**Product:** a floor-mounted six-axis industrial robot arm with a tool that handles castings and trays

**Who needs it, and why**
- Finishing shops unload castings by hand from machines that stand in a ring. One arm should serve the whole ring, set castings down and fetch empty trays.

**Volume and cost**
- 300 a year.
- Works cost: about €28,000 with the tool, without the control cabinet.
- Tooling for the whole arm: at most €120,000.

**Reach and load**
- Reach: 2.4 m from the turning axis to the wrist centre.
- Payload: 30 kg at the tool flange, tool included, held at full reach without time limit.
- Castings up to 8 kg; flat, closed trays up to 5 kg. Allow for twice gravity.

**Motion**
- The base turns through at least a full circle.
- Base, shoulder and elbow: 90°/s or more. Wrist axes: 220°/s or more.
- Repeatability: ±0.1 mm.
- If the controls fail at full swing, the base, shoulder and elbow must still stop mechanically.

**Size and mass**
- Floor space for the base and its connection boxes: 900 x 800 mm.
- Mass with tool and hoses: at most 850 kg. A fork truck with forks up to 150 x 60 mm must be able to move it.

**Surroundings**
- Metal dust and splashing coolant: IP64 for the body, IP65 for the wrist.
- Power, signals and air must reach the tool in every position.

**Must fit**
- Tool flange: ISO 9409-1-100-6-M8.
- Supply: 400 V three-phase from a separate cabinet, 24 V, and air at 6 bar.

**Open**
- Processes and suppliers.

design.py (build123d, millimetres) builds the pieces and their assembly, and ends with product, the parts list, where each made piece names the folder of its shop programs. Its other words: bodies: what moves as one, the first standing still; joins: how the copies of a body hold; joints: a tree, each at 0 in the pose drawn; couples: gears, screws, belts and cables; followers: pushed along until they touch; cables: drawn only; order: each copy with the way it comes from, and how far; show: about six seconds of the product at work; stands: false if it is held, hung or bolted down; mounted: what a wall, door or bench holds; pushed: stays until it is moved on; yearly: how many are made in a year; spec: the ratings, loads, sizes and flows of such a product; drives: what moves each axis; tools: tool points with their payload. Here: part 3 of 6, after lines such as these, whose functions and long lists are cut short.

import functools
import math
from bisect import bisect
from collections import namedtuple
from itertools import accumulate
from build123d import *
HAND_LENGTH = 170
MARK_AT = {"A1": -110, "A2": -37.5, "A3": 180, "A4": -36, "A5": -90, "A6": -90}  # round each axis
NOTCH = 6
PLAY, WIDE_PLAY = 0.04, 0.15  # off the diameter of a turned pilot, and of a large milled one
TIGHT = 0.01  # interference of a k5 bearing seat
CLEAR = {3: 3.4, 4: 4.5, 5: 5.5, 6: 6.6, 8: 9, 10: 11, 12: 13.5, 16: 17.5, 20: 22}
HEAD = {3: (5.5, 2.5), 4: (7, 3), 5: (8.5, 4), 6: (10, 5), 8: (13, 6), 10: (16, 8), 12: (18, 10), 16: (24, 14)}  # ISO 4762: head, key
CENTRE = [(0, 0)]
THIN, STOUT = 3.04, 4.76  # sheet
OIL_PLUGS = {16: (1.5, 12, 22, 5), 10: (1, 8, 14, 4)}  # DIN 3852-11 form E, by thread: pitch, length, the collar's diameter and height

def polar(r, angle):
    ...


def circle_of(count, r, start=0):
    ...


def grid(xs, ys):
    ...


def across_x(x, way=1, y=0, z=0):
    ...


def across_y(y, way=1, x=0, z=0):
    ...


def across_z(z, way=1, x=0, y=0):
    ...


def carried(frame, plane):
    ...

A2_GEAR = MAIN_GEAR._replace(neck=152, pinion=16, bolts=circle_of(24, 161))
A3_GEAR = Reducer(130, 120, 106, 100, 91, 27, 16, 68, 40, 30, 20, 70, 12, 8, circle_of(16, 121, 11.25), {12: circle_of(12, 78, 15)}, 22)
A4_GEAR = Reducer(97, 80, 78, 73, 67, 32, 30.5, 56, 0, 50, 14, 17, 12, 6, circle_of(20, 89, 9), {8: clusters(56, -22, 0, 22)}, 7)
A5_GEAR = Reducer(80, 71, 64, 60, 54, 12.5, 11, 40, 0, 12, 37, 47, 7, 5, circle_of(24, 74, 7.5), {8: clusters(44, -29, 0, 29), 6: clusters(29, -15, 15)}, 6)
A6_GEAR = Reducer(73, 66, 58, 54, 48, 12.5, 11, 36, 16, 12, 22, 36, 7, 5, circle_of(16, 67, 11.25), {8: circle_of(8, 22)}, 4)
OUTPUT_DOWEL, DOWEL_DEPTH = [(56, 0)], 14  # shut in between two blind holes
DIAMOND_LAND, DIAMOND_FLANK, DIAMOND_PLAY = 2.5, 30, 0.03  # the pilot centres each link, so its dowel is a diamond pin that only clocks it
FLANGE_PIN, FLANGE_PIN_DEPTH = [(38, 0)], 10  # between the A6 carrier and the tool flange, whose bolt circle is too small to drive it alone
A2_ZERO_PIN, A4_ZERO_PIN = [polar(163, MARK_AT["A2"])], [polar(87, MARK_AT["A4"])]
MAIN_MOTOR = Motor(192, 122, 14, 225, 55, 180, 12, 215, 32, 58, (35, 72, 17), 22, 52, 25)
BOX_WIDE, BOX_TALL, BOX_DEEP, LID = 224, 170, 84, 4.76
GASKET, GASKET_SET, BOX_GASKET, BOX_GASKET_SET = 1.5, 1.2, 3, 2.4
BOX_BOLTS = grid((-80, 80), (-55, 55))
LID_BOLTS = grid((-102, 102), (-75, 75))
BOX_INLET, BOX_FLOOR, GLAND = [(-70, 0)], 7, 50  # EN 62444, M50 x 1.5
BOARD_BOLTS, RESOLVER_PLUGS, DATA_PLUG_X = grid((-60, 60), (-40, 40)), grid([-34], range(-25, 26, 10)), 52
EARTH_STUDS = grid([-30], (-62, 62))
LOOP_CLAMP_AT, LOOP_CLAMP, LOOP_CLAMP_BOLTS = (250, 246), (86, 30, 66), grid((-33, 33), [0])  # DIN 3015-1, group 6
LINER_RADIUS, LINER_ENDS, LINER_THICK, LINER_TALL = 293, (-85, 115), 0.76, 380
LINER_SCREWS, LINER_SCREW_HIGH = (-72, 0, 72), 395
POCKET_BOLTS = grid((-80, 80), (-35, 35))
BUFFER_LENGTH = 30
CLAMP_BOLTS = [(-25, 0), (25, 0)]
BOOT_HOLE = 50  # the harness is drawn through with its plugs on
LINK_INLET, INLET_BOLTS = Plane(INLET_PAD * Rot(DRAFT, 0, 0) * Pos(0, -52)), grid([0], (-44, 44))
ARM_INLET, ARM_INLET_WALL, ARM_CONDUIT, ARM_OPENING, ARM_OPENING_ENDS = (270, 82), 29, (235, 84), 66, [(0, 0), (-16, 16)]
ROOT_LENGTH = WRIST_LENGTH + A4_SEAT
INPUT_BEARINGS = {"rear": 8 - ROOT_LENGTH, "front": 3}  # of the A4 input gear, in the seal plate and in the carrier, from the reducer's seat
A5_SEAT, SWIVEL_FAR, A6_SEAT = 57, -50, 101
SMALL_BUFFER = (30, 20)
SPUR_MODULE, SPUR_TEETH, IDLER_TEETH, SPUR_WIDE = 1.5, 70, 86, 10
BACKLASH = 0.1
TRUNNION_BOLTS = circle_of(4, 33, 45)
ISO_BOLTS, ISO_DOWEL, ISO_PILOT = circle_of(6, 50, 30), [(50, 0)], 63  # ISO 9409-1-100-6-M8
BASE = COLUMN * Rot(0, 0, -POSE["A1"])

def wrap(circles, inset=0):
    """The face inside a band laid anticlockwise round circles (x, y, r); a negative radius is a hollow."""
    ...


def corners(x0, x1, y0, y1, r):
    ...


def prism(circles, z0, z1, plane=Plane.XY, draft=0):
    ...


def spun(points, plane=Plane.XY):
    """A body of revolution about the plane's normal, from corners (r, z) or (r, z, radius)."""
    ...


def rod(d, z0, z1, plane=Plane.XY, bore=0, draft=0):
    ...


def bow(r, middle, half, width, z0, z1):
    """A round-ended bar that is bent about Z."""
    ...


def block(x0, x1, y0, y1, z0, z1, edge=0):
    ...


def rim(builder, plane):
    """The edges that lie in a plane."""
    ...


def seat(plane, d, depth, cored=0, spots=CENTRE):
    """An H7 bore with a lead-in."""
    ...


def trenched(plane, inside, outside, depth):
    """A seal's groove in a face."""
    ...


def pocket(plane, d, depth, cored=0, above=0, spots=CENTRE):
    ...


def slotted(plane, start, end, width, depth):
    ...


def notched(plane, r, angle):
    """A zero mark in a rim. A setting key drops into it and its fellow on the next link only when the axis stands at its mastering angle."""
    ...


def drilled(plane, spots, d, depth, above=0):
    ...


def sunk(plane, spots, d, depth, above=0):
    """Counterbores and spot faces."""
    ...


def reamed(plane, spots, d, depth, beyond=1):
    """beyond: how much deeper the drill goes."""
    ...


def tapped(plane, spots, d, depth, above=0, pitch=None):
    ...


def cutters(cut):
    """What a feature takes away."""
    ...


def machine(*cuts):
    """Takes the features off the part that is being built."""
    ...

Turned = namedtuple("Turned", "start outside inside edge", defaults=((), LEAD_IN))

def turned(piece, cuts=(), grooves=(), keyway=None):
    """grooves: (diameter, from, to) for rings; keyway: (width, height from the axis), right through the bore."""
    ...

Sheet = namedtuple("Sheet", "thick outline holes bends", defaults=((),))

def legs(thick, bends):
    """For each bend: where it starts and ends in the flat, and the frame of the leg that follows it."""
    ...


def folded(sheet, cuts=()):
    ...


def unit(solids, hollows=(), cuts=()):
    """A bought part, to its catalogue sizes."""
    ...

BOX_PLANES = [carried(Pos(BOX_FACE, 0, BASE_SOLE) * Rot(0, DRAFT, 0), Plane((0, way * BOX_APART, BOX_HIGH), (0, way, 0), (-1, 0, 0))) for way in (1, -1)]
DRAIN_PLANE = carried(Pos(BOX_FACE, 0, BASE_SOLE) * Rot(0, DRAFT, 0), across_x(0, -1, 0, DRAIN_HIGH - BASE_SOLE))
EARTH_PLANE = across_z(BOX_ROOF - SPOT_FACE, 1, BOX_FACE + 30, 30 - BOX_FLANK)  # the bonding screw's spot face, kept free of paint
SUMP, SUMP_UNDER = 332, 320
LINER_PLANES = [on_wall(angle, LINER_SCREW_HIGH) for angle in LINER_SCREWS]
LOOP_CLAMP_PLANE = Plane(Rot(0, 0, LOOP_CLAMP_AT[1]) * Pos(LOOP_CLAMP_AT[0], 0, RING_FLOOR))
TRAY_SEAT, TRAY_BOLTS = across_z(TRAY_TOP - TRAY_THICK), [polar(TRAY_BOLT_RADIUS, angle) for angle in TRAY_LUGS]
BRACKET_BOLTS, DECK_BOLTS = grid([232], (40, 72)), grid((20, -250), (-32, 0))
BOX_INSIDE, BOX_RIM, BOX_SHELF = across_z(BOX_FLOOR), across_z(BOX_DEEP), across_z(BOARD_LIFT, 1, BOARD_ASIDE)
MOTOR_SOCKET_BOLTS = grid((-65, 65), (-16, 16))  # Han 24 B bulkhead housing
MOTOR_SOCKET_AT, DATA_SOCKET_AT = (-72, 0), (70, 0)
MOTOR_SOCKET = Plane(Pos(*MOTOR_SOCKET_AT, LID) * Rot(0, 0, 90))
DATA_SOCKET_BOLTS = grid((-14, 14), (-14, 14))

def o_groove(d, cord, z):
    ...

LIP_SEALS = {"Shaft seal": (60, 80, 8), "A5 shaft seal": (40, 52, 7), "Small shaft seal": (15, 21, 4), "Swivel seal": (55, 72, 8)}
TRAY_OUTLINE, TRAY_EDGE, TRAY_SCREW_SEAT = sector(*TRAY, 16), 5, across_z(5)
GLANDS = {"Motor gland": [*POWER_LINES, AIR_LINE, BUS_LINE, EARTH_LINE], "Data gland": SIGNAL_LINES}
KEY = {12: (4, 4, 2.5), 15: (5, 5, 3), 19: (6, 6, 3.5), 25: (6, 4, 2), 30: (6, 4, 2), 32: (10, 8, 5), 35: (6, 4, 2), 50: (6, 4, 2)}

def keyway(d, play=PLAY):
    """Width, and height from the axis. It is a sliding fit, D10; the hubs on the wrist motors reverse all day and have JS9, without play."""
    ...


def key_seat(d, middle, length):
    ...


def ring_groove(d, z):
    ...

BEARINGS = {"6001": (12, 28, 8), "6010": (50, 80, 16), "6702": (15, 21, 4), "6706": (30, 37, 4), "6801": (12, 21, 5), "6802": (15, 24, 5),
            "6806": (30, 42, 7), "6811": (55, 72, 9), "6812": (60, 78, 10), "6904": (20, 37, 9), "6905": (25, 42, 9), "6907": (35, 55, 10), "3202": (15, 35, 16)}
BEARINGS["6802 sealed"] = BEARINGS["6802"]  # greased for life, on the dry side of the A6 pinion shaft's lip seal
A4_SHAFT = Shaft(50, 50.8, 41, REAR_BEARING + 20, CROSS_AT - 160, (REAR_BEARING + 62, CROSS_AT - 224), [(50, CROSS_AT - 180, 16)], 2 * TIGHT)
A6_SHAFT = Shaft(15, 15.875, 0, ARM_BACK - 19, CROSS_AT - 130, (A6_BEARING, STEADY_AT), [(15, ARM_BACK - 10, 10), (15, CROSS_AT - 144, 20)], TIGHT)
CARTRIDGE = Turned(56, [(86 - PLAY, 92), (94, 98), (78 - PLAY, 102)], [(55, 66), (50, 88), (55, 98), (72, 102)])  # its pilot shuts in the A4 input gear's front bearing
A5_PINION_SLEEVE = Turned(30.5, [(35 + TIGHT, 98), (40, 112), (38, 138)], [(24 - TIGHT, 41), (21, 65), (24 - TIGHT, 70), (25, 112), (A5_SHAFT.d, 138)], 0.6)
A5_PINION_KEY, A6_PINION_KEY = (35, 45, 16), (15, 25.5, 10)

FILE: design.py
A5_PINION_CUTS = [key_seat(*A5_PINION_KEY), slotted(across_x(19.5), (0, 120), (0, 143), 6.04, 5.5)]
A6_PINION_SHAFT = Turned(17, [(15 + TIGHT, 70), (17.5, 72), (22.225, 158)], [(0, 128), (A6_SHAFT.d, 158)])
A6_PINION_CUTS = [key_seat(*A6_PINION_KEY), slotted(across_x(12), (0, 134), (0, 163), 5.04, 5.5)]
A5_PINION_GROOVES, A6_PINION_GROOVES = [ring_groove(35, 32.5)], [ring_groove(15, 18.9)]
A6_SEAL_AT = 64


def make_pinion_cartridge():
    return turned(CARTRIDGE)


def make_a5_pinion_sleeve():
    return turned(A5_PINION_SLEEVE, A5_PINION_CUTS, A5_PINION_GROOVES)


def make_a6_pinion_shaft():
    return turned(A6_PINION_SHAFT, A6_PINION_CUTS, A6_PINION_GROOVES)


# The cross axis and the A5 axis share these pieces; Z runs into the far cheek
TRUNNION = Turned(33, [(55 - TIGHT, 86), (76, 90)], [(42, 42), (38, 81), (42, 90)], 1)
TRUNNION_CUTS, TRUNNION_RING = [drilled(across_z(90), TRUNNION_BOLTS, CLEAR[4], 5)], (55, 2.5, 76)
SLEEVE = Turned(17, [(25 + TIGHT, 109)], [(17, 105), (21, 109)])
SLEEVE_KEYS, SLEEVE_GROOVES = [(25, 26.5, 10), (25, 97.5, 10)], [ring_groove(25, 18.7), ring_groove(25, 106)]
CROSS_SHAFT = Turned(-64, [(12 + TIGHT, -34), (15.875, 102), (15, 110), (12 + TIGHT, 126)])
CROSS_KEYS = [(12, -44, 16), (12, 115, 10)]
A6_SPUR = Turned(91, [(38, 96), (SPUR_MODULE * (SPUR_TEETH + 2), 96 + SPUR_WIDE)], [(25, 96 + SPUR_WIDE)])
A5_SPUR = Turned(110, [(SPUR_MODULE * (SPUR_TEETH + 2), 110 + SPUR_WIDE)], [(12 - TIGHT, 110 + SPUR_WIDE)])
IDLER = Turned(0, [(SPUR_MODULE * (IDLER_TEETH + 2), SPUR_WIDE)], [(33, 1), (37 - 2 * TIGHT, SPUR_WIDE)], 0.3)
IDLER_PIN = Turned(85, [(20 + TIGHT, 106), (24, 110), (20 + TIGHT, 126)])
PINION_SPACER = Turned(36, [(21, 48)], [(15.1, 48)])


def make_trunnion():
    return turned(TRUNNION, TRUNNION_CUTS, [o_groove(*TRUNNION_RING)])


def make_gear_sleeve():
    return turned(SLEEVE, [key_seat(*key) for key in SLEEVE_KEYS], SLEEVE_GROOVES)


def make_cross_shaft():
    return turned(CROSS_SHAFT, [key_seat(*key) for key in CROSS_KEYS])


def make_idler_pin():
    return turned(IDLER_PIN)


def make_pinion_spacer():
    return turned(PINION_SPACER)


def gap_flank(module, teeth, heights):
    """Points on one flank of a 20 degree involute tooth gap that is centred on X."""
    pitch, pressure = module * teeth / 2, math.radians(20)
    involute = lambda a: math.tan(a) - a
    half = lambda r: (math.pi * module / 2 + BACKLASH) / (2 * pitch) - involute(pressure) + involute(math.acos(min(pitch * math.cos(pressure) / r, 1)))
    return [polar(r, math.degrees(half(r))) for r in (pitch + module * h for h in heights)]


# The spur gears run at up to 18 m/s, with 400 MPa on their flanks. They are case hardened to 60 HRC and their bores ground.
# The flanks are superfinished in the vibratory bowl instead of ground, and the backlash allows for the quench
def spur_gear(piece, teeth, key=None):
    flank = gap_flank(SPUR_MODULE, teeth, (-1.25, 0, 1.2))
    gaps = [[Vector(x, way * y).rotate(Axis.Z, (k + 0.5) * 360 / teeth) for way in (-1, 1) for x, y in flank[::way]] for k in range(teeth)]
    outline = Wire([edge for p, after in zip(gaps, gaps[1:] + gaps[:1]) for edge in (
        Edge.make_three_point_arc(*p[:3]), Edge.make_line(p[2], p[3]), Edge.make_three_point_arc(*p[3:]), Edge.make_line(p[5], after[0]))])
    with BuildPart() as gear:
        add(turned(piece, keyway=key and keyway(key)))
        extrude(Pos(0, 0, piece.start - 1) * Face(outline), 2 * SPUR_WIDE, dir=(0, 0, 1), mode=Mode.INTERSECT)
    return gear.part


def make_a5_spur_gear():
    return spur_gear(A5_SPUR, SPUR_TEETH, 12)


def make_a6_spur_gear():
    return spur_gear(A6_SPUR, SPUR_TEETH, 25)


def make_idler_gear():
    return spur_gear(IDLER, IDLER_TEETH)


A5_MITRE, A6_MITRE = (2.5, 32, 11, 34), (2, 25, 8, 20)  # module, teeth, face width, front from the apex


def make_mitre_gear(size, bore, hub, pinion):
    """The apex is the origin. A wheel has a tooth on X, a pinion a gap."""
    module, teeth, face, front = size
    cone = module * teeth / math.sqrt(2)
    toe = 1 - face / cone
    corner = lambda share, height: (share * (cone + height * module) / math.sqrt(2), share * (cone - height * module) / math.sqrt(2))
    back, steps = corner(1, -2.6), []
    for d, end in hub:
        steps += [(d / 2, steps[-1][1] if steps else back[1]), (d / 2, end)]
    flank = gap_flank(module, teeth * math.sqrt(2), (-1.25, -0.4, 0.4, 1.3))
    outline = [(corner(1, (x - cone) / module), y) for x, y in flank + [(x, -y) for x, y in flank[::-1]]]
    gap = Solid.make_loft([Wire.make_polygon([Vector(r, y, z) * share for (r, z), y in outline]) for share in (toe - 0.03, 1.03)], True)
    width, height = keyway(bore)
    return unit([spun([(bore / 2, front), (corner(toe, -1.7)[0] - 1, front), corner(toe, -1.7), corner(toe, 1), corner(1, 1), back, *steps, (bore / 2, steps[-1][1])])],
                [[Rot(0, 0, (k + 0.5 * (not pinion)) * 360 / teeth) * gap for k in range(teeth)], block(0, height, -width / 2, width / 2, 0, 60)])


# ======== Reducers: Z runs from the flange's seat toward the output

def stack(gear):
    """Where the carrier begins, where the discs begin and end."""
    start = gear.gear + 3 - gear.pilot_length
    return start, round(start + 0.2 * (gear.length - start)), round(start + 0.56 * (gear.length - start))


def cranks(gear):
    """The crankshafts' places and their diameter."""
    return circle_of(3, (gear.bore + gear.pinion) / 2 - 1, 60), round(0.4 * (gear.carrier - gear.hole))


def posts(gear, room=0):
    _, low, high = stack(gear)
    return [bow(gear.posts, third, 22, 0.4 * (gear.carrier - gear.hole) + room, low, high) for third in (0, 120, 240)]


def carrier_cuts(gear):
    face = across_z(gear.length)
    if gear is A4_GEAR:  # bolted right through
        return [drilled(face, gear.output[8], CLEAR[8], 60), trenched(face, 125, 129, 1.25)]
    depth = min(gear.length - stack(gear)[2] - 2, 27)
    pins = [reamed(face, OUTPUT_DOWEL, 12, DOWEL_DEPTH, 0)] * (gear.spigot == 40) + [reamed(face, FLANGE_PIN, 8, FLANGE_PIN_DEPTH + 0.5)] * (gear is A6_GEAR)
    return [tapped(face, spots, d, depth) for d, spots in gear.output.items()] + pins


def case_ring(gear):
    return 2 * gear.pilot, 2.5, -5


def output_ring(gear):
    """On the output's spigot; the hollow A4 reducer has it in its face."""
    return (2 * gear.spigot, 1.5, gear.length + 2) if gear.spigot else (128, 1.5, gear.length - 0.5)


A4_INPUT_SEAT = seat(across_z(A4_GEAR.length), BEARINGS["6812"][1], A4_GEAR.length - INPUT_BEARINGS["front"])
# The cases are ordered with a hole for the zero pin, or with a notch
CASE_MARKS = {"A2": [reamed(across_z(A2_GEAR.flange_length), A2_ZERO_PIN, 10, 13)], "A4": [reamed(across_z(A4_GEAR.flange_length), A4_ZERO_PIN, NOTCH, 8)],
              **{axis: [notched(across_z(gear.length - 1), gear.neck, MARK_AT[axis])] for axis, gear in (("A3", A3_GEAR), ("A6", A6_GEAR))}}


def make_reducer_case(gear, axis=None):
    sunk_heads = 6.5 * (gear is A4_GEAR)
    body = Turned(-gear.pilot_length, [(2 * gear.pilot - PLAY, 0), (2 * gear.flange, gear.flange_length), (2 * gear.neck, gear.length - 1)], [(2 * gear.bore, gear.length - 1)], 0.6)
    return turned(body, [sunk(across_z(gear.flange_length), gear.bolts, HEAD[gear.bolt][0] + 1.5, sunk_heads, gear.length),
                         drilled(across_z(gear.flange_length), gear.bolts, CLEAR[gear.bolt], gear.flange_length), *CASE_MARKS.get(axis, [])], [o_groove(*case_ring(gear))])


def make_reducer_carrier(gear):
    start, low, high = stack(gear)
    spots, d = cranks(gear)
    output = Turned(high, [(2 * gear.carrier - 0.06, gear.length)] + [(2 * gear.spigot - PLAY, gear.length + 4)] * bool(gear.spigot))
    holes = [rod(2 * gear.hole, start, gear.length + 4)] + cutters(A4_INPUT_SEAT) * (gear is A4_GEAR)
    return unit([rod(2 * gear.carrier - 0.06, start, low), posts(gear), turned(output, grooves=[o_groove(*output_ring(gear))] * bool(gear.spigot))],
                [*holes, [Pos(*spot) * rod(d, start, high + 1) for spot in spots]], carrier_cuts(gear))


def make_reducer_disc(gear):
    _, low, high = stack(gear)
    spots, d = cranks(gear)
    middle = (low + high) / 2
    return unit([Pos(0, 1.2) * rod(2 * gear.bore - 3, low + 0.3, middle), Pos(0, -1.2) * rod(2 * gear.bore - 3, middle, high - 0.3)],
                [rod(2 * gear.hole + 3, low, high), posts(gear, 3), [Pos(*spot) * rod(d, low, high) for spot in spots]])

def make_reducer_crank(gear):
    spots, d = cranks(gear)
    return turned(Turned(2 - gear.pilot_length, [(2 * (math.hypot(*spots[0]) - gear.pinion) - 0.4, stack(gear)[0] - 1), (d, stack(gear)[2] + 1)]))


def make_reducer_bearing(gear):
    start, low, _ = stack(gear)
    width = min(low - start, gear.length - stack(gear)[2] - 8)
    return turned(Turned(0, [(2 * gear.bore, width)], [(2 * gear.carrier, width)]))


def make_reducer_seal(gear):
    a, b = gear.carrier, gear.bore
    lip = a - 0.11 * (b - a)  # as moulded
    return unit([spun([(lip, -7), (a + 2, -7), (a + 3, -3.5), (b - 1.5, -3.5), (b - 1.5, -7.5), (b, -7.5), (b, -2), (a + 1, -2)], across_z(gear.length))])


def make_input_gear(gear):
    """A1 to A3: keyed on the motor's shaft, from the motor's flange."""
    m, (width, height) = MAIN_MOTOR, keyway(MAIN_MOTOR.shaft)
    body = Turned(-157, [(2 * gear.pinion, -104), (26, -66), (50, -5)], [(14, -148), (CLEAR[8], -m.shaft_length), (m.shaft, -5)])
    return unit([turned(body)], [block(0, height, -width / 2, width / 2, -m.shaft_length, 0)])


A5_SEAL_AT = 4


def make_a4_input_gear():
    """Hardened and ground. It lies between two bearings and carries the A4 tube's front end. Its keyway ends blind, under the teeth."""
    (width, height), (bore, _, wide), (rear, front) = keyway(A4_SHAFT.d), BEARINGS["6812"], INPUT_BEARINGS.values()
    steps = [(bore - PLAY, rear), (bore + TIGHT, rear + wide), (63, -62), (2 * A4_GEAR.pinion, -20), (63, front), (bore + TIGHT, front + wide)]
    body = Turned(-ROOT_LENGTH - 2, steps, [(A4_SHAFT.d, -43), (44, A5_SEAL_AT), (LIP_SEALS["A5 shaft seal"][1], front + wide)])
    return unit([turned(body)], [block(0, height, -width / 2, width / 2, body.start, -53)])


def make_a5_input_gear():
    return turned(Turned(-56, [(2 * A5_GEAR.pinion, -34)], [(12, -34)]), keyway=keyway(12))


def make_a6_input_gear():
    return turned(Turned(17, [(15, 64), (20, 89), (2 * A6_GEAR.pinion, 99)]), [key_seat(*A6_PINION_KEY)], A6_PINION_GROOVES)


# ======== Servo motors: Z runs from the flange to the rear cover, the sockets stand on Y

def octagon(side, corner, r):
    a, b = side / 2 - r, (corner - r) * math.sqrt(2) - side / 2 + r
    return [(x, y, r) for x, y in ((a, -b), (a, b), (b, a), (-b, a), (-a, b), (-a, -b), (-b, -a), (b, -a))]


PLUG_SEAT, MOTOR_RING = across_x(20, z=15), (MAIN_MOTOR.pilot, 1.5, -2)
POWER_PLUG, SIGNAL_PLUG = 23, 17  # threads; neither plug fits the other's receptacle


def sockets(m):
    """Where the power receptacle and the signal receptacle stand."""
    return [across_y(m.side / 2 + lift, z=z) for lift, z in ((0.22 * m.side - 15, 0.72 * m.body), (0.13 * m.side - 11, m.body + 0.45 * m.cover))]


def socket_stem(m, k):
    return rod(30, 0.42 * m.side - sockets(m)[k].origin.Y, 0, sockets(m)[k])


def make_motor_receptacle(size):
    """Angled; it swivels on its stem."""
    return unit([spun([(0, 0), (15, 0), (15, 30, 9), (0, 30)]), rod(size + 3, -20, 0, PLUG_SEAT), rod(size, 0, 10, PLUG_SEAT)])


def motor_room(m):
    """The bore's diameter, where it begins and where it ends."""
    return round(0.82 * m.side), m.bearing[2] + 6, m.body - m.bearing[2] - 6


def corner_grooves(m, z0, z1):
    r = HEAD[m.bolt][0] * 0.72
    return [prism([(*polar(m.circle / 2, a), r), (*polar(m.circle / 2 + 30, a), r + 14)], z0, z1) for a in (45, 135, 225, 315)]


def make_motor_housing(m):
    bore, front, back = motor_room(m)
    shield = m.body - 0.1 * m.side
    return unit([prism(octagon(m.side, m.corner, 6), 0, m.flange) & rod(2 * m.corner, 0, m.flange), prism(octagon(m.side - 2, m.corner - 7, 6), m.flange, shield),
                 prism(octagon(m.side, m.corner - 6, 6), shield, m.body), turned(Turned(-4, [(m.pilot - PLAY, 1)]), grooves=[o_groove(*MOTOR_RING)] * (m is MAIN_MOTOR)), socket_stem(m, 0)],
                [corner_grooves(m, m.flange, m.body), rod(bore, front, back), rod(m.bearing[1], 3, m.body - 3), rod(m.bearing[0] + 1, -4, m.body)],
                [drilled(across_z(m.flange), circle_of(4, m.circle / 2, 45), CLEAR[m.bolt], m.flange)])


def make_motor_cover(m):
    top = m.body + m.cover
    with BuildPart() as cover:
        add(prism(octagon(0.92 * m.side, 0.47 * m.side, m.side / 16), m.body, top, draft=3))
        fillet(rim(cover, across_z(top)), m.side / 40)
        add(prism(octagon(0.93 * m.side, m.corner - 14, 6), m.body, m.body + 0.3 * m.cover))
        add(corner_grooves(m, m.body, top), mode=Mode.SUBTRACT)
        head = m.side / 24
        for spots, floor in ((circle_of(4, 0.43 * m.side, 45), m.body + head), (grid((-0.14 * m.side, 0.14 * m.side), (-0.43 * m.side, 0.43 * m.side)), top - 1.5 * head)):
            add([Pos(*spot) * rod(1.5 * head, floor, top) for spot in spots], mode=Mode.SUBTRACT)
            add([Pos(*spot) * (rod(head, floor, floor + head) - rod(head / 2, floor + head / 2, top)) for spot in spots])  # screw heads
        add([turned(Turned(top - 2, [(0.24 * m.side, top + m.side / 16)], edge=2)), socket_stem(m, 1)])
        add(rod(0.76 * m.side, m.body, top - 4), mode=Mode.SUBTRACT)
    return cover.part


def make_motor_stator(m):
    bore, front, _ = motor_room(m)
    end, head = round(0.62 * m.body), m.side / 12
    return turned(Turned(front + 3, [(0.9 * bore, front + 3 + head), (bore, end - head), (0.9 * bore, end)], [(m.side / 2 + 2, end)], 1))


def make_motor_brake(m):
    bore, _, back = motor_room(m)
    return turned(Turned(round(0.68 * m.body), [(0.7 * bore, round(0.74 * m.body)), (0.85 * bore, back)], [(m.bearing[0] + 10.4, back)]))


def make_motor_resolver(m):
    return turned(Turned(m.body, [(52, m.body + 26)], [(17, m.body + 26)]))


def make_motor_bearing(m):
    return turned(Turned(0, [m.bearing[1:]], [m.bearing[::2]]))


def rotor_cuts(m):
    return [tapped(across_z(-m.shaft_length, -1), CENTRE, 8, 24)] * (m is MAIN_MOTOR)


def make_motor_rotor(m):
    _, front, back = motor_room(m)
    journal, (width, height, depth) = m.bearing[0] - 0.06, KEY[m.shaft]
    steps = [(m.shaft, -4), (journal, front + 14), (m.side / 2, round(0.56 * m.body)), (journal, round(0.68 * m.body)), (m.bearing[0] + 10, back - 4), (journal, m.body - 1), (16, m.body + 26)]
    return unit([turned(Turned(-m.shaft_length, steps)), block(m.shaft / 2 - depth, m.shaft / 2 - depth + height, -width / 2, width / 2, 4 - m.shaft_length, -10)], cuts=rotor_cuts(m))


def make_motor_plug(size, entry):
    return turned(Turned(0, [(size + 5, 18), (size + 2, 52), (size - 1, 64), (entry + 3, 70)], [(size, 11), (0, 56), (entry, 70)], 0.6))


# ======== Fork pockets

POCKET_TUBE = (228.6, 101.6, 6.35, 280)  # wide, tall, wall, long
POCKET_STRUT = (101.6, 50.8, 6.35)
POCKET_PLATE = Sheet(12.7, corners(-108, 108, -56, 56, 12), [(CLEAR[16], POCKET_BOLTS)])
STRUT_SPAN, STRUT_SLOPE = 120, 30
TUBE_CORNER = 1.5  # outside radius, in walls


def box_tube(wide, tall, wall, long):
    with BuildPart() as tube:
        with BuildSketch(Plane.YZ):
            RectangleRounded(wide, tall, TUBE_CORNER * wall)
            RectangleRounded(wide - 2 * wall, tall - 2 * wall, (TUBE_CORNER - 1) * wall, mode=Mode.SUBTRACT)
        extrude(amount=long / 2, both=True)
    return tube.part


def make_fork_pocket():
    return box_tube(*POCKET_TUBE)


STRUT_LENGTH = STRUT_SPAN / math.cos(math.radians(STRUT_SLOPE))
STRUT_JIG = [drilled(across_z(-POCKET_STRUT[1] / 2, -1), CENTRE, 4, 8)]  # vents it for welding


def make_pocket_strut():
    with BuildPart() as strut:
        add(box_tube(*POCKET_STRUT, 2 * STRUT_SPAN))
        for way in (1, -1):
            split(bisect_by=Plane(Pos(way * STRUT_LENGTH / 2, 0, 0) * Rot(0, STRUT_SLOPE + way * 90, 0)), keep=Keep.BOTTOM)
        machine(*STRUT_JIG)
    return strut.part


def make_pocket_plate():
    return folded(POCKET_PLATE)


# ======== Dress pack

HOSE, SUPPLY_HOSE, CONDUIT, LINK_CONDUIT = 45, 50, 42, 36
CLAMP_HIGH, ELBOW_CLAMP_HIGH, HOLDER_HIGH, HARNESS_HIGH = 48, 54, 72, 86
BRACKET_BENDS = [(90, 5, 61), (90, 5, 160)]
SHELF_AT = legs(STOUT, BRACKET_BENDS)[1][1]
SHELF_CLAMPS = [(42, -14), (122, -14)]
BRACKET_X, BRACKET_STUDS, BRACKET_STUD_Y = 253, 30, (52, 106)
HOSE_BRACKET = Sheet(STOUT, [(-32, 28, 6), (SHELF_AT + 2, 19, -3), (SHELF_AT + 11, -44, 6), (SHELF_AT + 156, -44, 6), (SHELF_AT + 156, 50, 6), (SHELF_AT + 24, 138, 6), (-32, 138, 6)],
                     [(CLEAR[8], [(x - BRACKET_X, y) for x, y in BRACKET_BOLTS]), (CLEAR[6], grid((BRACKET_STUDS, 54), BRACKET_STUD_Y)),
                      (CLEAR[5], [(SHELF_AT + x + u, y) for x, y in SHELF_CLAMPS for u, _ in CLAMP_BOLTS])], BRACKET_BENDS)
SHELF_PLANES = [Plane(legs(STOUT, BRACKET_BENDS)[1][2] * Pos(*spot) * Rot(0, 180, 0)) for spot in SHELF_CLAMPS]

# The units on the valve deck: middle, then length, width and height
DECK_THICK = 6.35
DECK_UNITS = {"Regulator": ((92, 135), (44, 56, 70)), "Valve terminal": ((-110, 108), (230, 110, 62)),
              "Bus module": ((-45, 20), (30, 50, 172)), "Input module": ((-296, 90), (32, 120, 150))}
EJECTOR = (-20, 190), (190, 26, 44)


def unit_bolts(middle, size):
    return [(middle[0] + way * (size[0] / 2 + 8), middle[1]) for way in (-1, 1)]


DECK = Sheet(DECK_THICK, [(-326, -44, 8), (40, -44, 8), (132, 100, 8), (132, 198, 8), (-140, 198, 8), (-326, 150, 8)], [(CLEAR[8], DECK_BOLTS)])
DECK_CLAMP = Plane(Pos(-182, -12, DECK_THICK) * Rot(0, 0, 15))
DECK_JIG = [tapped(across_z(DECK_THICK), [spot for place in (*DECK_UNITS.values(), EJECTOR) for spot in unit_bolts(*place)], 5, 9), tapped(DECK_CLAMP, CLAMP_BOLTS, 5, 9)]

BAND_THICK, BAND_WIDE, BAND_X, BAND_EAR = 1.52, 44, -376, 24
BAND_GAP = 5  # degrees each side of the two splits
BAND_BENDS = [(BAND_GAP - 90, 2, 2), (180 - 2 * BAND_GAP, A4_GEAR.flange, 2), (BAND_GAP - 90, 2, BAND_EAR)]
BAND_END = legs(BAND_THICK, BAND_BENDS)[2][1]
BAND = Sheet(BAND_THICK, corners(-BAND_EAR, BAND_END + BAND_EAR, -BAND_WIDE / 2, BAND_WIDE / 2, 5), [(CLEAR[6], [(-13, 0), (BAND_END + 13, 0)])], BAND_BENDS)
BAND_PAD = Sheet(6.35, corners(13 - BAND_EAR, 13, -BAND_WIDE / 2, BAND_WIDE / 2, 3), [(CLEAR[6], CENTRE)])  # backs an ear
HOLDER_ANGLE, SADDLE_TOP = 36, 145
SADDLE_BENDS = [(90, 4, 30), (90, 4, 60)]
SADDLE_SPAN = legs(THIN, SADDLE_BENDS)[1][1]
SADDLE_DROP = SADDLE_TOP - THIN - 4
SADDLE_NOTCH = SADDLE_DROP - A4_GEAR.flange
HOLDER_SADDLE = Sheet(THIN, corners(-52, SADDLE_SPAN + 52, -34, 34, 2), [(size, grid((-x, SADDLE_SPAN + x), [0]))
                      for size, x in ((2 * (A4_GEAR.flange + BAND_THICK), SADDLE_DROP), ((22, 40, 8), SADDLE_NOTCH))], SADDLE_BENDS)
SADDLE_FACE = Plane(legs(THIN, SADDLE_BENDS)[0][2] * Pos(15, 0) * Rot(180, 0, 90))
HOLDER_SADDLE_JIG = [drilled(SADDLE_FACE, CLAMP_BOLTS, CLEAR[5], 4)]

CUFF_BENDS, CUFF_REACH, CUFF_ASIDE, CUFF_START = [(-22, 5, 90)], 46, 30, 62
CUFF_AT = legs(STOUT, CUFF_BENDS)[0][1] + CUFF_REACH
CUFF_HOLDER = Sheet(STOUT, [(-20, -26, 10), (6, -26, 10), (CUFF_AT, CUFF_ASIDE, 31), (4, 42, -6), (-20, 26, 10)],
                    [(CLEAR[8], [(x - CUFF_START, y) for x, y in ISO_BOLTS if x > 1]), (50.5, [(CUFF_AT, CUFF_ASIDE)])], CUFF_BENDS)


def make_hose_bracket():
    return folded(HOSE_BRACKET)


def make_valve_deck():
    return folded(DECK, DECK_JIG)


def make_holder_band():
    return folded(BAND)


def make_band_pad():
    return folded(BAND_PAD)


def make_holder_saddle():
    return folded(HOLDER_SADDLE, HOLDER_SADDLE_JIG)


def make_cuff_holder():
    return folded(CUFF_HOLDER)


def make_clamp(d, high, hose=HOSE):
    """A hinged conduit clamp; the conduit runs along X."""
    axis = across_x(0, z=high)
    ring = spun([(0, -15), (d / 2, -15, 3), (d / 2, -6), (d / 2 - 2, -5), (d / 2 - 2, 5), (d / 2, 6), (d / 2, 15, 3), (0, 15)], axis)
    flare = spun([(0, -16), (hose / 2 + 6, -16), (hose / 2 + 1, -3), (hose / 2 + 1, 3), (hose / 2 + 6, 16), (0, 16)], axis)
    return unit([ring, block(-33, 33, -17, 17, 0, 8, 1), block(-14, 14, -0.27 * d, 0.27 * d, 2, high, 1), block(-10, 10, -d / 2 - 4, d / 2 + 4, high + 2, high + 20, 2)],
                [flare], [drilled(across_z(8), CLAMP_BOLTS, CLEAR[5], 8)])


def make_cuff():
    return turned(Turned(-10, [(50, STOUT), (54, 34), (58, 50), (53, 56), (56, 62)], [(HOSE + 1, 62)], 0.6))


def make_cuff_nut():
    return turned(Turned(-9, [(56, 0)], [(50, 0)]))


def deck_unit(size, *details):
    long, wide, tall = size
    return unit([block(-long / 2, long / 2, -wide / 2, wide / 2, 0, tall, 2), block(-long / 2 - 14, long / 2 + 14, -11, 11, 0, 6), *details],
                cuts=[drilled(across_z(6), unit_bolts((0, 0), size), CLEAR[5], 6)])


def make_regulator():
    return deck_unit(DECK_UNITS["Regulator"][1], rod(30, 20, 46, across_y(0, z=42)), rod(22, 46, 66, across_y(0, z=42)))


VALVES = range(-70, 91, 20)


def make_valve_terminal():
    return deck_unit(DECK_UNITS["Valve terminal"][1], [block(x - 9, x + 9, -50, 44, 58, 112, 2) for x in VALVES], block(-114, -84, -52, 52, 58, 120, 3),
                     [rod(12, 50, 68, across_y(0, 1, x, 30)) for x in VALVES], [Pos(x, 26) * rod(12, 110, 130) for x in VALVES])


def make_bus_module():
    return deck_unit(DECK_UNITS["Bus module"][1], [Pos(0, y) * rod(13, 170, 190) for y in (-16, 0, 16)])


def make_input_module():
    return deck_unit(DECK_UNITS["Input module"][1], [rod(14, 55, 82, across_y(0, z=z)) for z in (60, 82, 104, 126)])


def make_ejector():
    return deck_unit(EJECTOR[1], block(-94, -30, -14, 16, 8, 52, 3), [rod(22, 10, 22, across_y(0, -1, x, 26)) for x in (20, 60)])


# ======== Tool flange and tool, with Z up from the flange's face

FLANGE_LENGTH = HAND_LENGTH - A6_SEAT - A6_GEAR.length
FLANGE = Turned(0, [(125, 17), (131, FLANGE_LENGTH)], [(ISO_PILOT, 6), (0, FLANGE_LENGTH - 5), (2 * A6_GEAR.spigot, FLANGE_LENGTH)], 1)
FLANGE_GROOVES = [(118, 9, 15)]
FLANGE_CUTS = [tapped(across_z(0, -1), ISO_BOLTS, 8, 17), reamed(across_z(0, -1), ISO_DOWEL, 8, 10),
               sunk(across_z(6, -1), A6_GEAR.output[8], 15, 9), drilled(across_z(15, -1), A6_GEAR.output[8], CLEAR[8], FLANGE_LENGTH - 14),
               reamed(across_z(FLANGE_LENGTH), FLANGE_PIN, 8, FLANGE_PIN_DEPTH), notched(across_z(FLANGE_LENGTH), 65.5, MARK_AT["A6"] - 90)]
ADAPTER_THICK, TOOL_DROP, TOOL_PLATE = 22, 245, 16
POST_BOLTS = grid((-17, 17), (-17, 17))
ADAPTER = Turned(-ADAPTER_THICK, [(120, 0), (ISO_PILOT - PLAY, 5)])
ADAPTER_CUTS = [drilled(across_z(0), ISO_BOLTS, CLEAR[8], ADAPTER_THICK + 1), reamed(across_z(0), ISO_DOWEL, 8.03, 11),
                sunk(across_z(5), POST_BOLTS, 11, 12), drilled(across_z(-7), POST_BOLTS, CLEAR[6], ADAPTER_THICK - 6)]
POST_SECTION = [(x * c - y * s, x * s + y * c) for c, s in ((1, 0), (0, 1), (-1, 0), (0, -1))
                for x, y in ((28, -24), (28, -4), (24, -4), (24, -8), (18, -5), (18, 5), (24, 8), (24, 4), (28, 4), (28, 24))]
POST_JIG = [tapped(across_z(-ADAPTER_THICK), POST_BOLTS, 6, 18), tapped(across_z(-TOOL_DROP, -1), POST_BOLTS, 6, 18)]
PLATE_UNDER, PLATE_NOSE = -TOOL_DROP - TOOL_PLATE, 97
TOOL_PLATE_OUTLINE = corners(-42, PLATE_NOSE, -48, 138, 4)
GRIPPER_AT, READER_AT = (4, 75), (74, -34)
GRIPPER_BOLTS = grid((GRIPPER_AT[0] - 28, GRIPPER_AT[0] + 28), (42, 124))
READER_BOLTS = grid((62, 86), [-30])
SWITCH_BLOCK = (-2, 84), (44, 50, 32)
SWITCH_OUTLET = Plane(Pos(0, 6, 41) * Rot(0, 0, -45) * Pos(24, 0) * Rot(0, 90, 0))  # the vacuum line runs through the block on its way to the cup
SLIDE_PLATE_BOLTS, SLIDE_BOLTS = grid((-18, 18), [32]), grid([8], (-26, 8))
SLIDE_PLATE = across_x(PLATE_NOSE, 1, 104, -TOOL_DROP - 40)
TOOL_PLATE_CUTS = [
    drilled(across_z(-TOOL_DROP), POST_BOLTS + GRIPPER_BOLTS + READER_BOLTS, CLEAR[6], TOOL_PLATE + 1), sunk(across_z(-TOOL_DROP), GRIPPER_BOLTS + READER_BOLTS, 11, 7),
    tapped(across_z(-TOOL_DROP), unit_bolts(*SWITCH_BLOCK), 5, 10), sunk(across_z(PLATE_UNDER, -1), POST_BOLTS, 11, 7), tapped(SLIDE_PLATE, SLIDE_PLATE_BOLTS, 6, 17),
]
SLIDE_PLATE_OUTLINE, SLIDE_PLATE_THICK = corners(-34, 34, -40, 42, 3), 12
SLIDE_PLATE_CUTS = [drilled(across_z(SLIDE_PLATE_THICK), SLIDE_PLATE_BOLTS + SLIDE_BOLTS, CLEAR[6], SLIDE_PLATE_THICK + 1), sunk(across_z(SLIDE_PLATE_THICK), SLIDE_PLATE_BOLTS, 11, 7)]
SLIDE_AT, SLIDE_STROKE, JAW_STROKE = (PLATE_NOSE + SLIDE_PLATE_THICK, 114, -318), 80, 6
CUP_BLOCK_OUTLINE, CUP_BLOCK_BOLTS, CUP_BLOCK_THICK = corners(-21, 21, -32, 28, 3), grid((-12, 12), [14]), 25
CUP_AT, CUP_PORT = (0, -10), Plane((0, -32, 15), (0, 0, -1), (0, -1, 0))
CUP_BLOCK_CUTS = [drilled(across_z(CUP_BLOCK_THICK), CUP_BLOCK_BOLTS, CLEAR[5], CUP_BLOCK_THICK + 1),
                  sunk(across_z(0, -1), [(x, -y) for x, y in CUP_BLOCK_BOLTS], 10, 8), tapped(across_z(0, -1, *CUP_AT), CENTRE, 12, 15),
                  tapped(CUP_PORT, CENTRE, 10, 13), drilled(CUP_PORT, CENTRE, 6, 20)]
FINGER_OUTLINE = [(-18, -2, 2), (-18, -10, 2), (-3, -22, -10), (10, -66, 2), (14, -66, 2), (14, -2, 2)]
FINGER_WIDE = 36
FINGER_CUTS = [drilled(across_y(0, 1, -8, FINGER_WIDE / 2), grid([0], (-9, 9)), CLEAR[5], 14)]


def milled(outline, z0, z1, cuts):
    with BuildPart() as part:
        with BuildSketch(across_z(z0)):
            add(wrap(outline))
        extrude(amount=z1 - z0)
        machine(*cuts)
    return part.part


def make_tool_flange():
    return turned(FLANGE, FLANGE_CUTS, FLANGE_GROOVES)


def make_tool_adapter():
    return turned(ADAPTER, ADAPTER_CUTS)


def make_tool_post():
    with BuildPart() as post:
        with BuildSketch(across_z(-TOOL_DROP)):
            Polygon(*POST_SECTION, align=None)
            RegularPolygon(12, 8, mode=Mode.SUBTRACT)
        extrude(amount=TOOL_DROP - ADAPTER_THICK)
        machine(*POST_JIG)
    return post.part


def make_tool_plate():
    return milled(TOOL_PLATE_OUTLINE, PLATE_UNDER, -TOOL_DROP, TOOL_PLATE_CUTS)


def make_slide_plate():
    return milled(SLIDE_PLATE_OUTLINE, 0, SLIDE_PLATE_THICK, SLIDE_PLATE_CUTS)


def make_cup_block():
    return milled(CUP_BLOCK_OUTLINE, 0, CUP_BLOCK_THICK, CUP_BLOCK_CUTS)


def make_finger():
    return milled(FINGER_OUTLINE, 0, FINGER_WIDE, FINGER_CUTS)


GRIPPER_TALL, JAW_AT = 98, 30
JAW_SENSOR = across_x(50, y=-14, z=-30)  # the M8 plug of the gripper's own sensor, which reports open and gripped
GRIPPER_THREADS = [tapped(across_z(0), [(x - GRIPPER_AT[0], y - GRIPPER_AT[1]) for x, y in GRIPPER_BOLTS], 6, 14)]
JAW_THREADS = [tapped(across_z(-6, -1), grid((-9, 9), [-8]), 5, 11)]
READER_THREADS = [tapped(across_z(0), [(x - READER_AT[0], y - READER_AT[1]) for x, y in READER_BOLTS], 6, 14)]
SLIDE_THREADS = [tapped(carried(Pos(SLIDE_AT).inverse(), SLIDE_PLATE.offset(SLIDE_PLATE_THICK).reverse()), [(x, -y) for x, y in SLIDE_BOLTS], 6, 10)]
CARRIAGE_THREADS = [tapped(across_z(-12, -1, 21), [(x, -y) for x, y in CUP_BLOCK_BOLTS], 5, 10)]


def make_gripper():
    reach = JAW_AT + 16 + JAW_STROKE
    return unit([block(-38, 38, -61, 61, -GRIPPER_TALL, 0, 3), [rod(14, 30, 50, across_x(0, y=y, z=-30)) for y in (-36, 36)], rod(9, -20, 0, JAW_SENSOR)],
                [block(-24.1, 24.1, -reach, reach, 7.9 - GRIPPER_TALL, 18.1 - GRIPPER_TALL), block(-18.1, 18.1, -reach, reach, -GRIPPER_TALL, 8 - GRIPPER_TALL),
                 [block(-38, 38, way * 61 - 1, way * 61 + 1, z, z + 2) for way in (1, -1) for z in (-56, -50, -44)]], GRIPPER_THREADS)


def make_gripper_jaw():
    return unit([block(-24, 24, -16, 16, 8, 18), block(-18, 18, -16, 16, -6, 8)], cuts=JAW_THREADS)


def make_slide():
    return unit([block(0, 30, -27, 27, 0, 136, 1.5), [Pos(15, y) * rod(8, 130, z) for y, z in ((-6, 162), (14, 150))]], [Pos(20, 0) * rod(12.1, 0, 120), block(6, 24, 23, 27, 46, 58)], SLIDE_THREADS)


def make_slide_carriage():
    return unit([block(30.1, 41, -27, 27, -4, 120, 1), block(0, 41, -27, 27, -12, 0, 1), Pos(20, 0) * rod(12, -1, 115), block(41, 43, -52, 27, 0, 58) - Pos(42, -60, 66) * Rot(45, 0, 0) * Box(4, 56, 56),
                 [rod(8.5, 43, 47, across_x(0, z=z), 4) for z in (7, 52)]],
                [[rod(d, 36, 44, across_x(0, z=z)) for d, z in ((4, 20), (4, 64), (8, 74), (8, 86), (8, 98))]], CARRIAGE_THREADS)


def make_cup_mount():
    return unit([turned(Turned(-28, [(80, -18), (56, -12), (26, 0), (12, 12)], [(6, 12)], 2)), [Pos(*spot) * rod(8, -18, -15, bore=3) for spot in circle_of(3, 33, 80)]])


def make_suction_cup():
    fold = [(37, -28), (46, -40), (33, -50), (43, -62)]
    return unit([spun([(4, -28), *fold, *[(r - 3, z - 2 * (z == -28)) for r, z in fold[::-1]], (4, -30)])])


def make_push_in_elbow():
    return unit([rod(10, -10, 0), rod(16, 0, 20), rod(17, -44, 0, across_x(0, z=11))], [rod(6, -10, 12), rod(6, -44, 0, across_x(0, z=11)), rod(12.5, -44, -28, across_x(0, z=11))])


def make_switch_block():
    return deck_unit(SWITCH_BLOCK[1], rod(16, 20, 22.5, across_x(0, y=-12, z=21)), Pos(0, 6) * rod(24, 30, 50), Pos(0, 6) * rod(14, 50, 58), rod(16, -24, 0, SWITCH_OUTLET))


def make_vacuum_switch():
    return unit([block(-16, 16, -14, 26, 58, 84, 2)])


def make_code_reader():
    return unit([block(-26, 28, -38, 26, -66, 0, 2), rod(30, -72, -60)], cuts=READER_THREADS)


# ======== Small standard parts

@functools.cache
def make_screw(standard, d, length):
    with BuildPart() as screw:
        if standard == "ISO4017":
            with BuildSketch():
                RegularPolygon(0.75 * d, 6, major_radius=False)
            extrude(amount=0.625 * d)
            add(rod(d, -length, 0))
        else:
            head, key = HEAD[d] if standard == "ISO4762" else (1.75 * d, 0.625 * d)
            tall = d if standard == "ISO4762" else 0.55 * d
            crown = [(head / 2, 0.9 * d), (head / 2 - 0.1 * d, d)] if standard == "ISO4762" else [(head / 2, 0.1 * d), (0.68 * d, 0.36 * d), (0.42 * d, tall)]
            add(spun([(0, -length), (d / 2, -length), (d / 2, 0), (head / 2, 0), *crown, (0, tall)]))
            with BuildSketch(across_z(tall)):
                RegularPolygon(key / 2, 6, major_radius=False)
            extrude(amount=-0.55 * tall, mode=Mode.SUBTRACT)
    return screw.part


def make_washer_screw(d, length, washer, thick):
    """The origin is under its captive washer."""
    return unit([Pos(0, 0, thick) * make_screw("ISO4762", d, length), rod(washer, 0, thick)])


def make_dowel(d, length):
    return turned(Turned(0, [(d, length)], edge=d / 10))


def make_diamond_pin(d, length):
    """Half of it is a round shank that is pressed in. The head bears on two lands along Y, and is relieved along X, toward the pilot or the round pin."""
    tip = d / 2 + DIAMOND_LAND / 2 / math.tan(math.radians(DIAMOND_FLANK))
    waist = tip * math.tan(math.radians(DIAMOND_FLANK))
    with BuildPart() as pin:
        add(turned(Turned(0, [(d - DIAMOND_PLAY, length / 2), (d + 3 * TIGHT, length)], edge=d / 10)))
        with BuildSketch():
            Circle(d)
            Polygon((waist, 0), (0, tip), (-waist, 0), (0, -tip), align=None, mode=Mode.SUBTRACT)
        extrude(amount=length / 2, mode=Mode.SUBTRACT)
    return pin.part


def make_buffer():
    return turned(Turned(-13, [(10, 0), (44, BUFFER_LENGTH)], edge=1.5))


def make_small_buffer():
    d, length = SMALL_BUFFER
    return unit([spun([(0, -10), (4, -10), (4, 0), (d / 2, 0), (d / 2, length, 6), (0, length)])])


def make_plug(d, length, collar=None):
    """A screw with a hexagon socket, headless or with a collar (diameter, height)."""
    steps = [(d, 0), collar] if collar else [(d, 0)]
    with BuildPart() as plug:
        add(turned(Turned(-length, steps)))
        with BuildSketch(across_z(steps[-1][1])):
            RegularPolygon(d / 4, 6, major_radius=False)
        extrude(amount=-max(d / 2, 4), mode=Mode.SUBTRACT)
    return plug.part


def make_oil_plug(d):
    _, length, *collar = OIL_PLUGS[d]
    return make_plug(d, length, collar)


def make_drain_fitting():
    return turned(Turned(-34, [(10, -16), (16, 0), (24, 14)], [(7, 8), (0, 14)]))


LUG_MOUTH = (7.2, 0, 17)


def make_earth_lug():
    return unit([rod(11, 0, 1.5, bore=5.3), block(4.6, 6.1, -2.5, 2.5, 0, 8), rod(5, -10, 0, Plane(LUG_MOUTH))])


TERMINAL_THICK, TERMINAL_MOUTH = 1, (30, 0, 4)


def make_ring_terminal():
    return unit([rod(11, 0, TERMINAL_THICK, bore=6.4), block(4, 18, -2.5, 2.5, 0, TERMINAL_THICK), rod(7.5, -16, 0, Plane(TERMINAL_MOUTH, z_dir=(1, 0, 0)))])


def make_tie_mount():
    return unit([turned(Turned(-10, [(6, 0), (14, 5), (9, 22)]))], [block(-2.5, 2.5, -5, 5, 17, 20)])


def make_gauge_cartridge():
    return turned(Turned(-22, [(4, -9), (8, 0), (18, 8), (22, 20)], edge=1))


def make_breather():
    return turned(Turned(-9, [(8, 0), (20, 7), (12, 16)], [(3, 8), (0, 16)], 1))


def make_filler_cap():
    return turned(Turned(-18, [(10, 0), (22, 12)], edge=1))


# Rubber sleeves with a bead behind the wall: hole, bore, length in the wall, then the collar's diameter, height and bore
SLEEVES = {"Grommet": (32, 27, 22, 40, 3, 27), "Window plug": (50, 44, 9.5, 62, 3, 0), "Far window plug": (30, 25, 9.5, 40, 3, 0), "Vent plug": (8, 4, 9.5, 14, 1.5, 0)}


def make_sleeve(name):
    hole, bore, depth, collar, high, mouth = SLEEVES[name]
    inside = [(bore, 0)] * (mouth != bore) + [(mouth, high)]
    return turned(Turned(-depth - 3, [(hole + min(2, hole / 8), -depth), (hole + 0.4, 0), (collar, high)], inside, 0.3))


def make_arm_grommet():
    layer = lambda wider, z0, z1: prism([(*end, (ARM_OPENING + wider) / 2) for end in ARM_OPENING_ENDS], z0, z1)
    return unit([layer(2, -14, -11), layer(0.4, -11, 0), layer(4, 0, 1.5)], [layer(-6, -14, 1.5)])


# Slit boots, laid round the harness once it is in: length in the wall, height, and the waist that grips the bundle. The neck is ribbed to suit the conduit
# and is drawn shut by a hose clamp; in the swivel boot, on the A3 axis, conduit and bundle turn.
BOOTS = {"Column boot": (14, 24, 31), "Swivel boot": (3.2, 24, 38), "Arm boot": (ARM_INLET_WALL, 24, 31)}
BOOT_NECK, HOSE_CLAMP_WIDE = 50, 9


def make_boot(name):
    depth, high, waist = BOOTS[name]
    outside = Turned(-depth - 3, [(BOOT_HOLE + 2, -depth), (BOOT_HOLE + 0.4, 0), (BOOT_NECK + 0.4, high)], edge=0.3)
    return unit([turned(outside), rod(57, 0, 5)], [rod(waist, -depth, 3), rod(CONDUIT, outside.start, max(-depth, -10)), rod(CONDUIT, 3, high)])


# The conduit ends in a ball that tilts in a socket under the link arm's foot
BALL, BALL_HIGH, BALL_TILT, SOCKET_FLANGE = 68, 26, 30, 6


def make_ball_socket():
    with BuildPart() as socket:
        with Locations((0, 0, BALL_HIGH)):
            Sphere(BALL / 2 + 3)
        add(rod(2 * BALL, 0, BALL_HIGH + 9), mode=Mode.INTERSECT)
        extrude(wrap([(*INLET_BOLTS[0], 9), (0, 0, 35), (*INLET_BOLTS[1], 9), (0, 0, 35)]), SOCKET_FLANGE)
        with Locations((0, 0, BALL_HIGH)):
            Sphere(BALL / 2 + 0.2, mode=Mode.SUBTRACT)
        machine(pocket(across_z(BALL_HIGH), BOOT_HOLE, BALL_HIGH), drilled(across_z(SOCKET_FLANGE), INLET_BOLTS, CLEAR[5], SOCKET_FLANGE))
    return socket.part


def make_conduit_ball():
    return unit([Solid.make_sphere(BALL / 2), rod(CONDUIT + 4, 0, BALL / 2 + 2)], [spun([(0, -BALL / 2), (30, -BALL / 2), (18, 0), (CONDUIT / 2, 0), (CONDUIT / 2, BALL), (0, BALL)])])


def make_hose_clamp(d):
    return unit([rod(d + 1.4, 0, HOSE_CLAMP_WIDE, bore=d), block(d / 2 + 0.4, d / 2 + 8, -9, 9, 0, HOSE_CLAMP_WIDE), rod(6, 9, 14, across_y(0, 1, d / 2 + 4.5, HOSE_CLAMP_WIDE / 2))])


def make_motor_socket():
    return unit([block(-70, 70, -21.5, 21.5, 0, 4, 1), block(-59, 59, -21, 21, 2, 28, 2), block(-55, 55, -16, 16, -18, 2)], [block(-55, 55, -17, 17, 12, 28)],
                [drilled(across_z(4), MOTOR_SOCKET_BOLTS, CLEAR[4], 4), drilled(across_z(12), grid(range(-45, 46, 18), (-9, 0, 9)), 4, 10)])


def make_data_socket():
    return unit([block(-19, 19, -19, 19, 0, 4, 1), rod(23, -12, 22)], [rod(19, 10, 22)], [drilled(across_z(4), DATA_SOCKET_BOLTS, CLEAR[4], 4)])


def make_bulkhead():
    return turned(Turned(-14, [(16, 0), (22, 6), (18, 24)], [(10, 24)]))


def make_nut(d, flats, thick):
    with BuildPart() as nut:
        with BuildSketch():
            RegularPolygon(flats / 2, 6, major_radius=False)
            Circle(d / 2, mode=Mode.SUBTRACT)
        extrude(amount=thick)
    return nut.part


# ======== Where each copy sits: its use, its piece, the body that carries it and its place

Copy = namedtuple("Copy", "use name body place")
COPIES = {}


def fit(use, piece, body, *places):
    copies = COPIES.setdefault(piece, [])
    copies.extend([Copy(use, f"{piece}-{len(copies) + k + 1}", body, place) for k, place in enumerate(places)])


def on(frame, plane, spots=CENTRE, lift=0):
    return [frame * plane.location * Pos(x, y, lift) for x, y in spots]


def fit_screws(use, size, body, places):
    fit(use, f"Screw {size}", body, *places)


def fit_earth(use, body, places):
    fit(f"{use} earth lugs", "Earth lug", body, *places)
    fit_screws(f"{use} earth screws", "M5x8", body, [place * Pos(0, 0, 1.5) for place in places])


def fit_bearing(use, number, inner, outer, place):
    fit(use, f"Inner ring {number}", inner, place)
    fit(use, f"Outer ring {number}", outer, place)


def fit_reducer(axis, name, gear, case, carrier):
    use, (start, _, high) = f"{axis} reducer", stack(gear)
    fit(use, f"{name} reducer case", *case)
    fit(use, f"{name} reducer bearing", case[0], *[case[1] * Pos(0, 0, z) for z in (start, high)])
    fit(use, f"{name} reducer seal", *case)
    fit(use, f"{name} reducer O-ring", case[0], case[1] * Pos(0, 0, case_ring(gear)[2]))
    if gear is not A5_GEAR:
        fit(use, f"{name} reducer output O-ring", carrier[0], carrier[1] * Pos(0, 0, output_ring(gear)[2]))
    fit(use, f"{name} reducer carrier", *carrier)
    fit(use, f"{name} reducer discs", *carrier)
    fit(use, f"{name} reducer crank", carrier[0], *[carrier[1] * Pos(*spot) for spot in cranks(gear)[0]])


def fit_o_ring(use, body, frame, ring):
    fit(use, f"O-ring {o_groove(*ring)[0]:g}x{ring[1]}", body, frame * Pos(0, 0, ring[2]))


def fit_motor(axis, name, m, body, rotor, place, screw):
    use = f"{axis} motor"
    for part in ("housing", "stator", "brake", "resolver", "cover"):
        fit(use, f"{name} motor {part}", body, place)
    fit(use, f"{name} motor bearing", body, *[place * Pos(0, 0, z) for z in (3, m.body - 3 - m.bearing[2])])
    fit(use, f"{name} motor rotor", rotor, place)
    stems = [place * plane.location * Rot(0, 0, RECEPTACLE_TURN.get(axis, 0)) for plane in sockets(m)]
    for stem, receptacle, plug in zip(stems, ("receptacle", "signal receptacle"), ("Motor plug", "Signal plug")):
        fit(use, f"{name} motor {receptacle}", body, stem)
        fit(f"{axis} plugs", plug, body, stem * PLUG_SEAT.location)
    fit_screws(f"{axis} motor screws", screw, body, on(place, across_z(m.flange), circle_of(4, m.circle / 2, 45)))


OVER = Rot(180, 0, 0)
RECEPTACLE_TURN = {"A3": 180, "A4": 135, "A5": 45, "A6": 45}

# ---- Base
fit("base", "Base", "base", BASE)
fit("liner", "Loop liner", "base", *on(BASE * Rot(0, 0, LINER_ENDS[0]), across_x(LINER_RADIUS, -1, z=LINER_SCREW_HIGH)))

fit("liner screws", "Button screw M8x25", "base", *[BASE * plane.location for plane in LINER_PLANES])
fit("liner nuts", "Lock nut M8", "base", *[BASE * plane.offset(LINER_RADIUS - LINER_THICK - 0.25 - math.hypot(plane.origin.X, plane.origin.Y)).location * OVER for plane in LINER_PLANES])
fit("tray", "Loop tray", "base", *on(BASE, TRAY_SEAT))
fit_screws("tray screws", "M6x16", "base", on(BASE * TRAY_SEAT.location, TRAY_SCREW_SEAT, TRAY_BOLTS))
fit("loop clamp", "Loop clamp", "base", *on(BASE, LOOP_CLAMP_PLANE))
fit_screws("loop clamp screws", "M6x70", "base", on(BASE, LOOP_CLAMP_PLANE, LOOP_CLAMP_BOLTS, LOOP_CLAMP[2] - 7))
fit("box gaskets", "Box gasket", "base", *[BASE * plane.location for plane in BOX_PLANES])
MOTOR_BOX, DATA_BOX = (BASE * plane.offset(BOX_GASKET_SET).location for plane in BOX_PLANES)
GLAND_PLACES = [box * Plane(*BOX_INLET, (0, sense, 0), (0, 0, -1)).location for box, sense in ((MOTOR_BOX, -1), (DATA_BOX, 1))]
for piece, place in zip(GLANDS, GLAND_PLACES):
    fit("glands", piece, "base", place)
MOTOR_BOX_TOP, DATA_BOX_TOP = (box * BOX_RIM.offset(GASKET_SET).location for box in (MOTOR_BOX, DATA_BOX))
for box in (MOTOR_BOX, DATA_BOX):
    fit("boxes", "Connection box", "base", box)
    fit_screws("box screws", "M6x20", "base", on(box, BOX_INSIDE, BOX_BOLTS))
    fit("gland nuts", "Gland nut", "base", *on(box, BOX_INSIDE, BOX_INLET))
    fit_earth("box", "base", on(box, BOX_INSIDE, EARTH_STUDS if box is MOTOR_BOX else EARTH_STUDS[:1]))
    fit("gaskets", "Lid gasket", "base", *on(box, BOX_RIM))
    fit_screws("lid screws", "M5x16", "base", on(box, BOX_RIM, LID_BOLTS, GASKET_SET + LID))
fit_screws("bonding screw", "M8x16", "base", on(BASE, EARTH_PLANE))
fit("drain elbow", "Push-in elbow", "base", *on(BASE, across_z(SUMP_UNDER, -1)))
fit("drain", "Drain fitting", "base", *on(BASE, DRAIN_PLANE))
fit("board", "Resolver board", "base", *on(DATA_BOX, BOX_SHELF))
fit_screws("board screws", "M3x8", "base", on(DATA_BOX, BOX_SHELF, BOARD_BOLTS, 1.6))
fit("motor lid", "Motor box lid", "base", MOTOR_BOX_TOP)
fit("data lid", "Data box lid", "base", DATA_BOX_TOP)
fit("sockets", "Motor socket", "base", *on(MOTOR_BOX_TOP, MOTOR_SOCKET))
fit("sockets", "Data socket", "base", *on(DATA_BOX_TOP, across_z(LID, 1, *DATA_SOCKET_AT)))
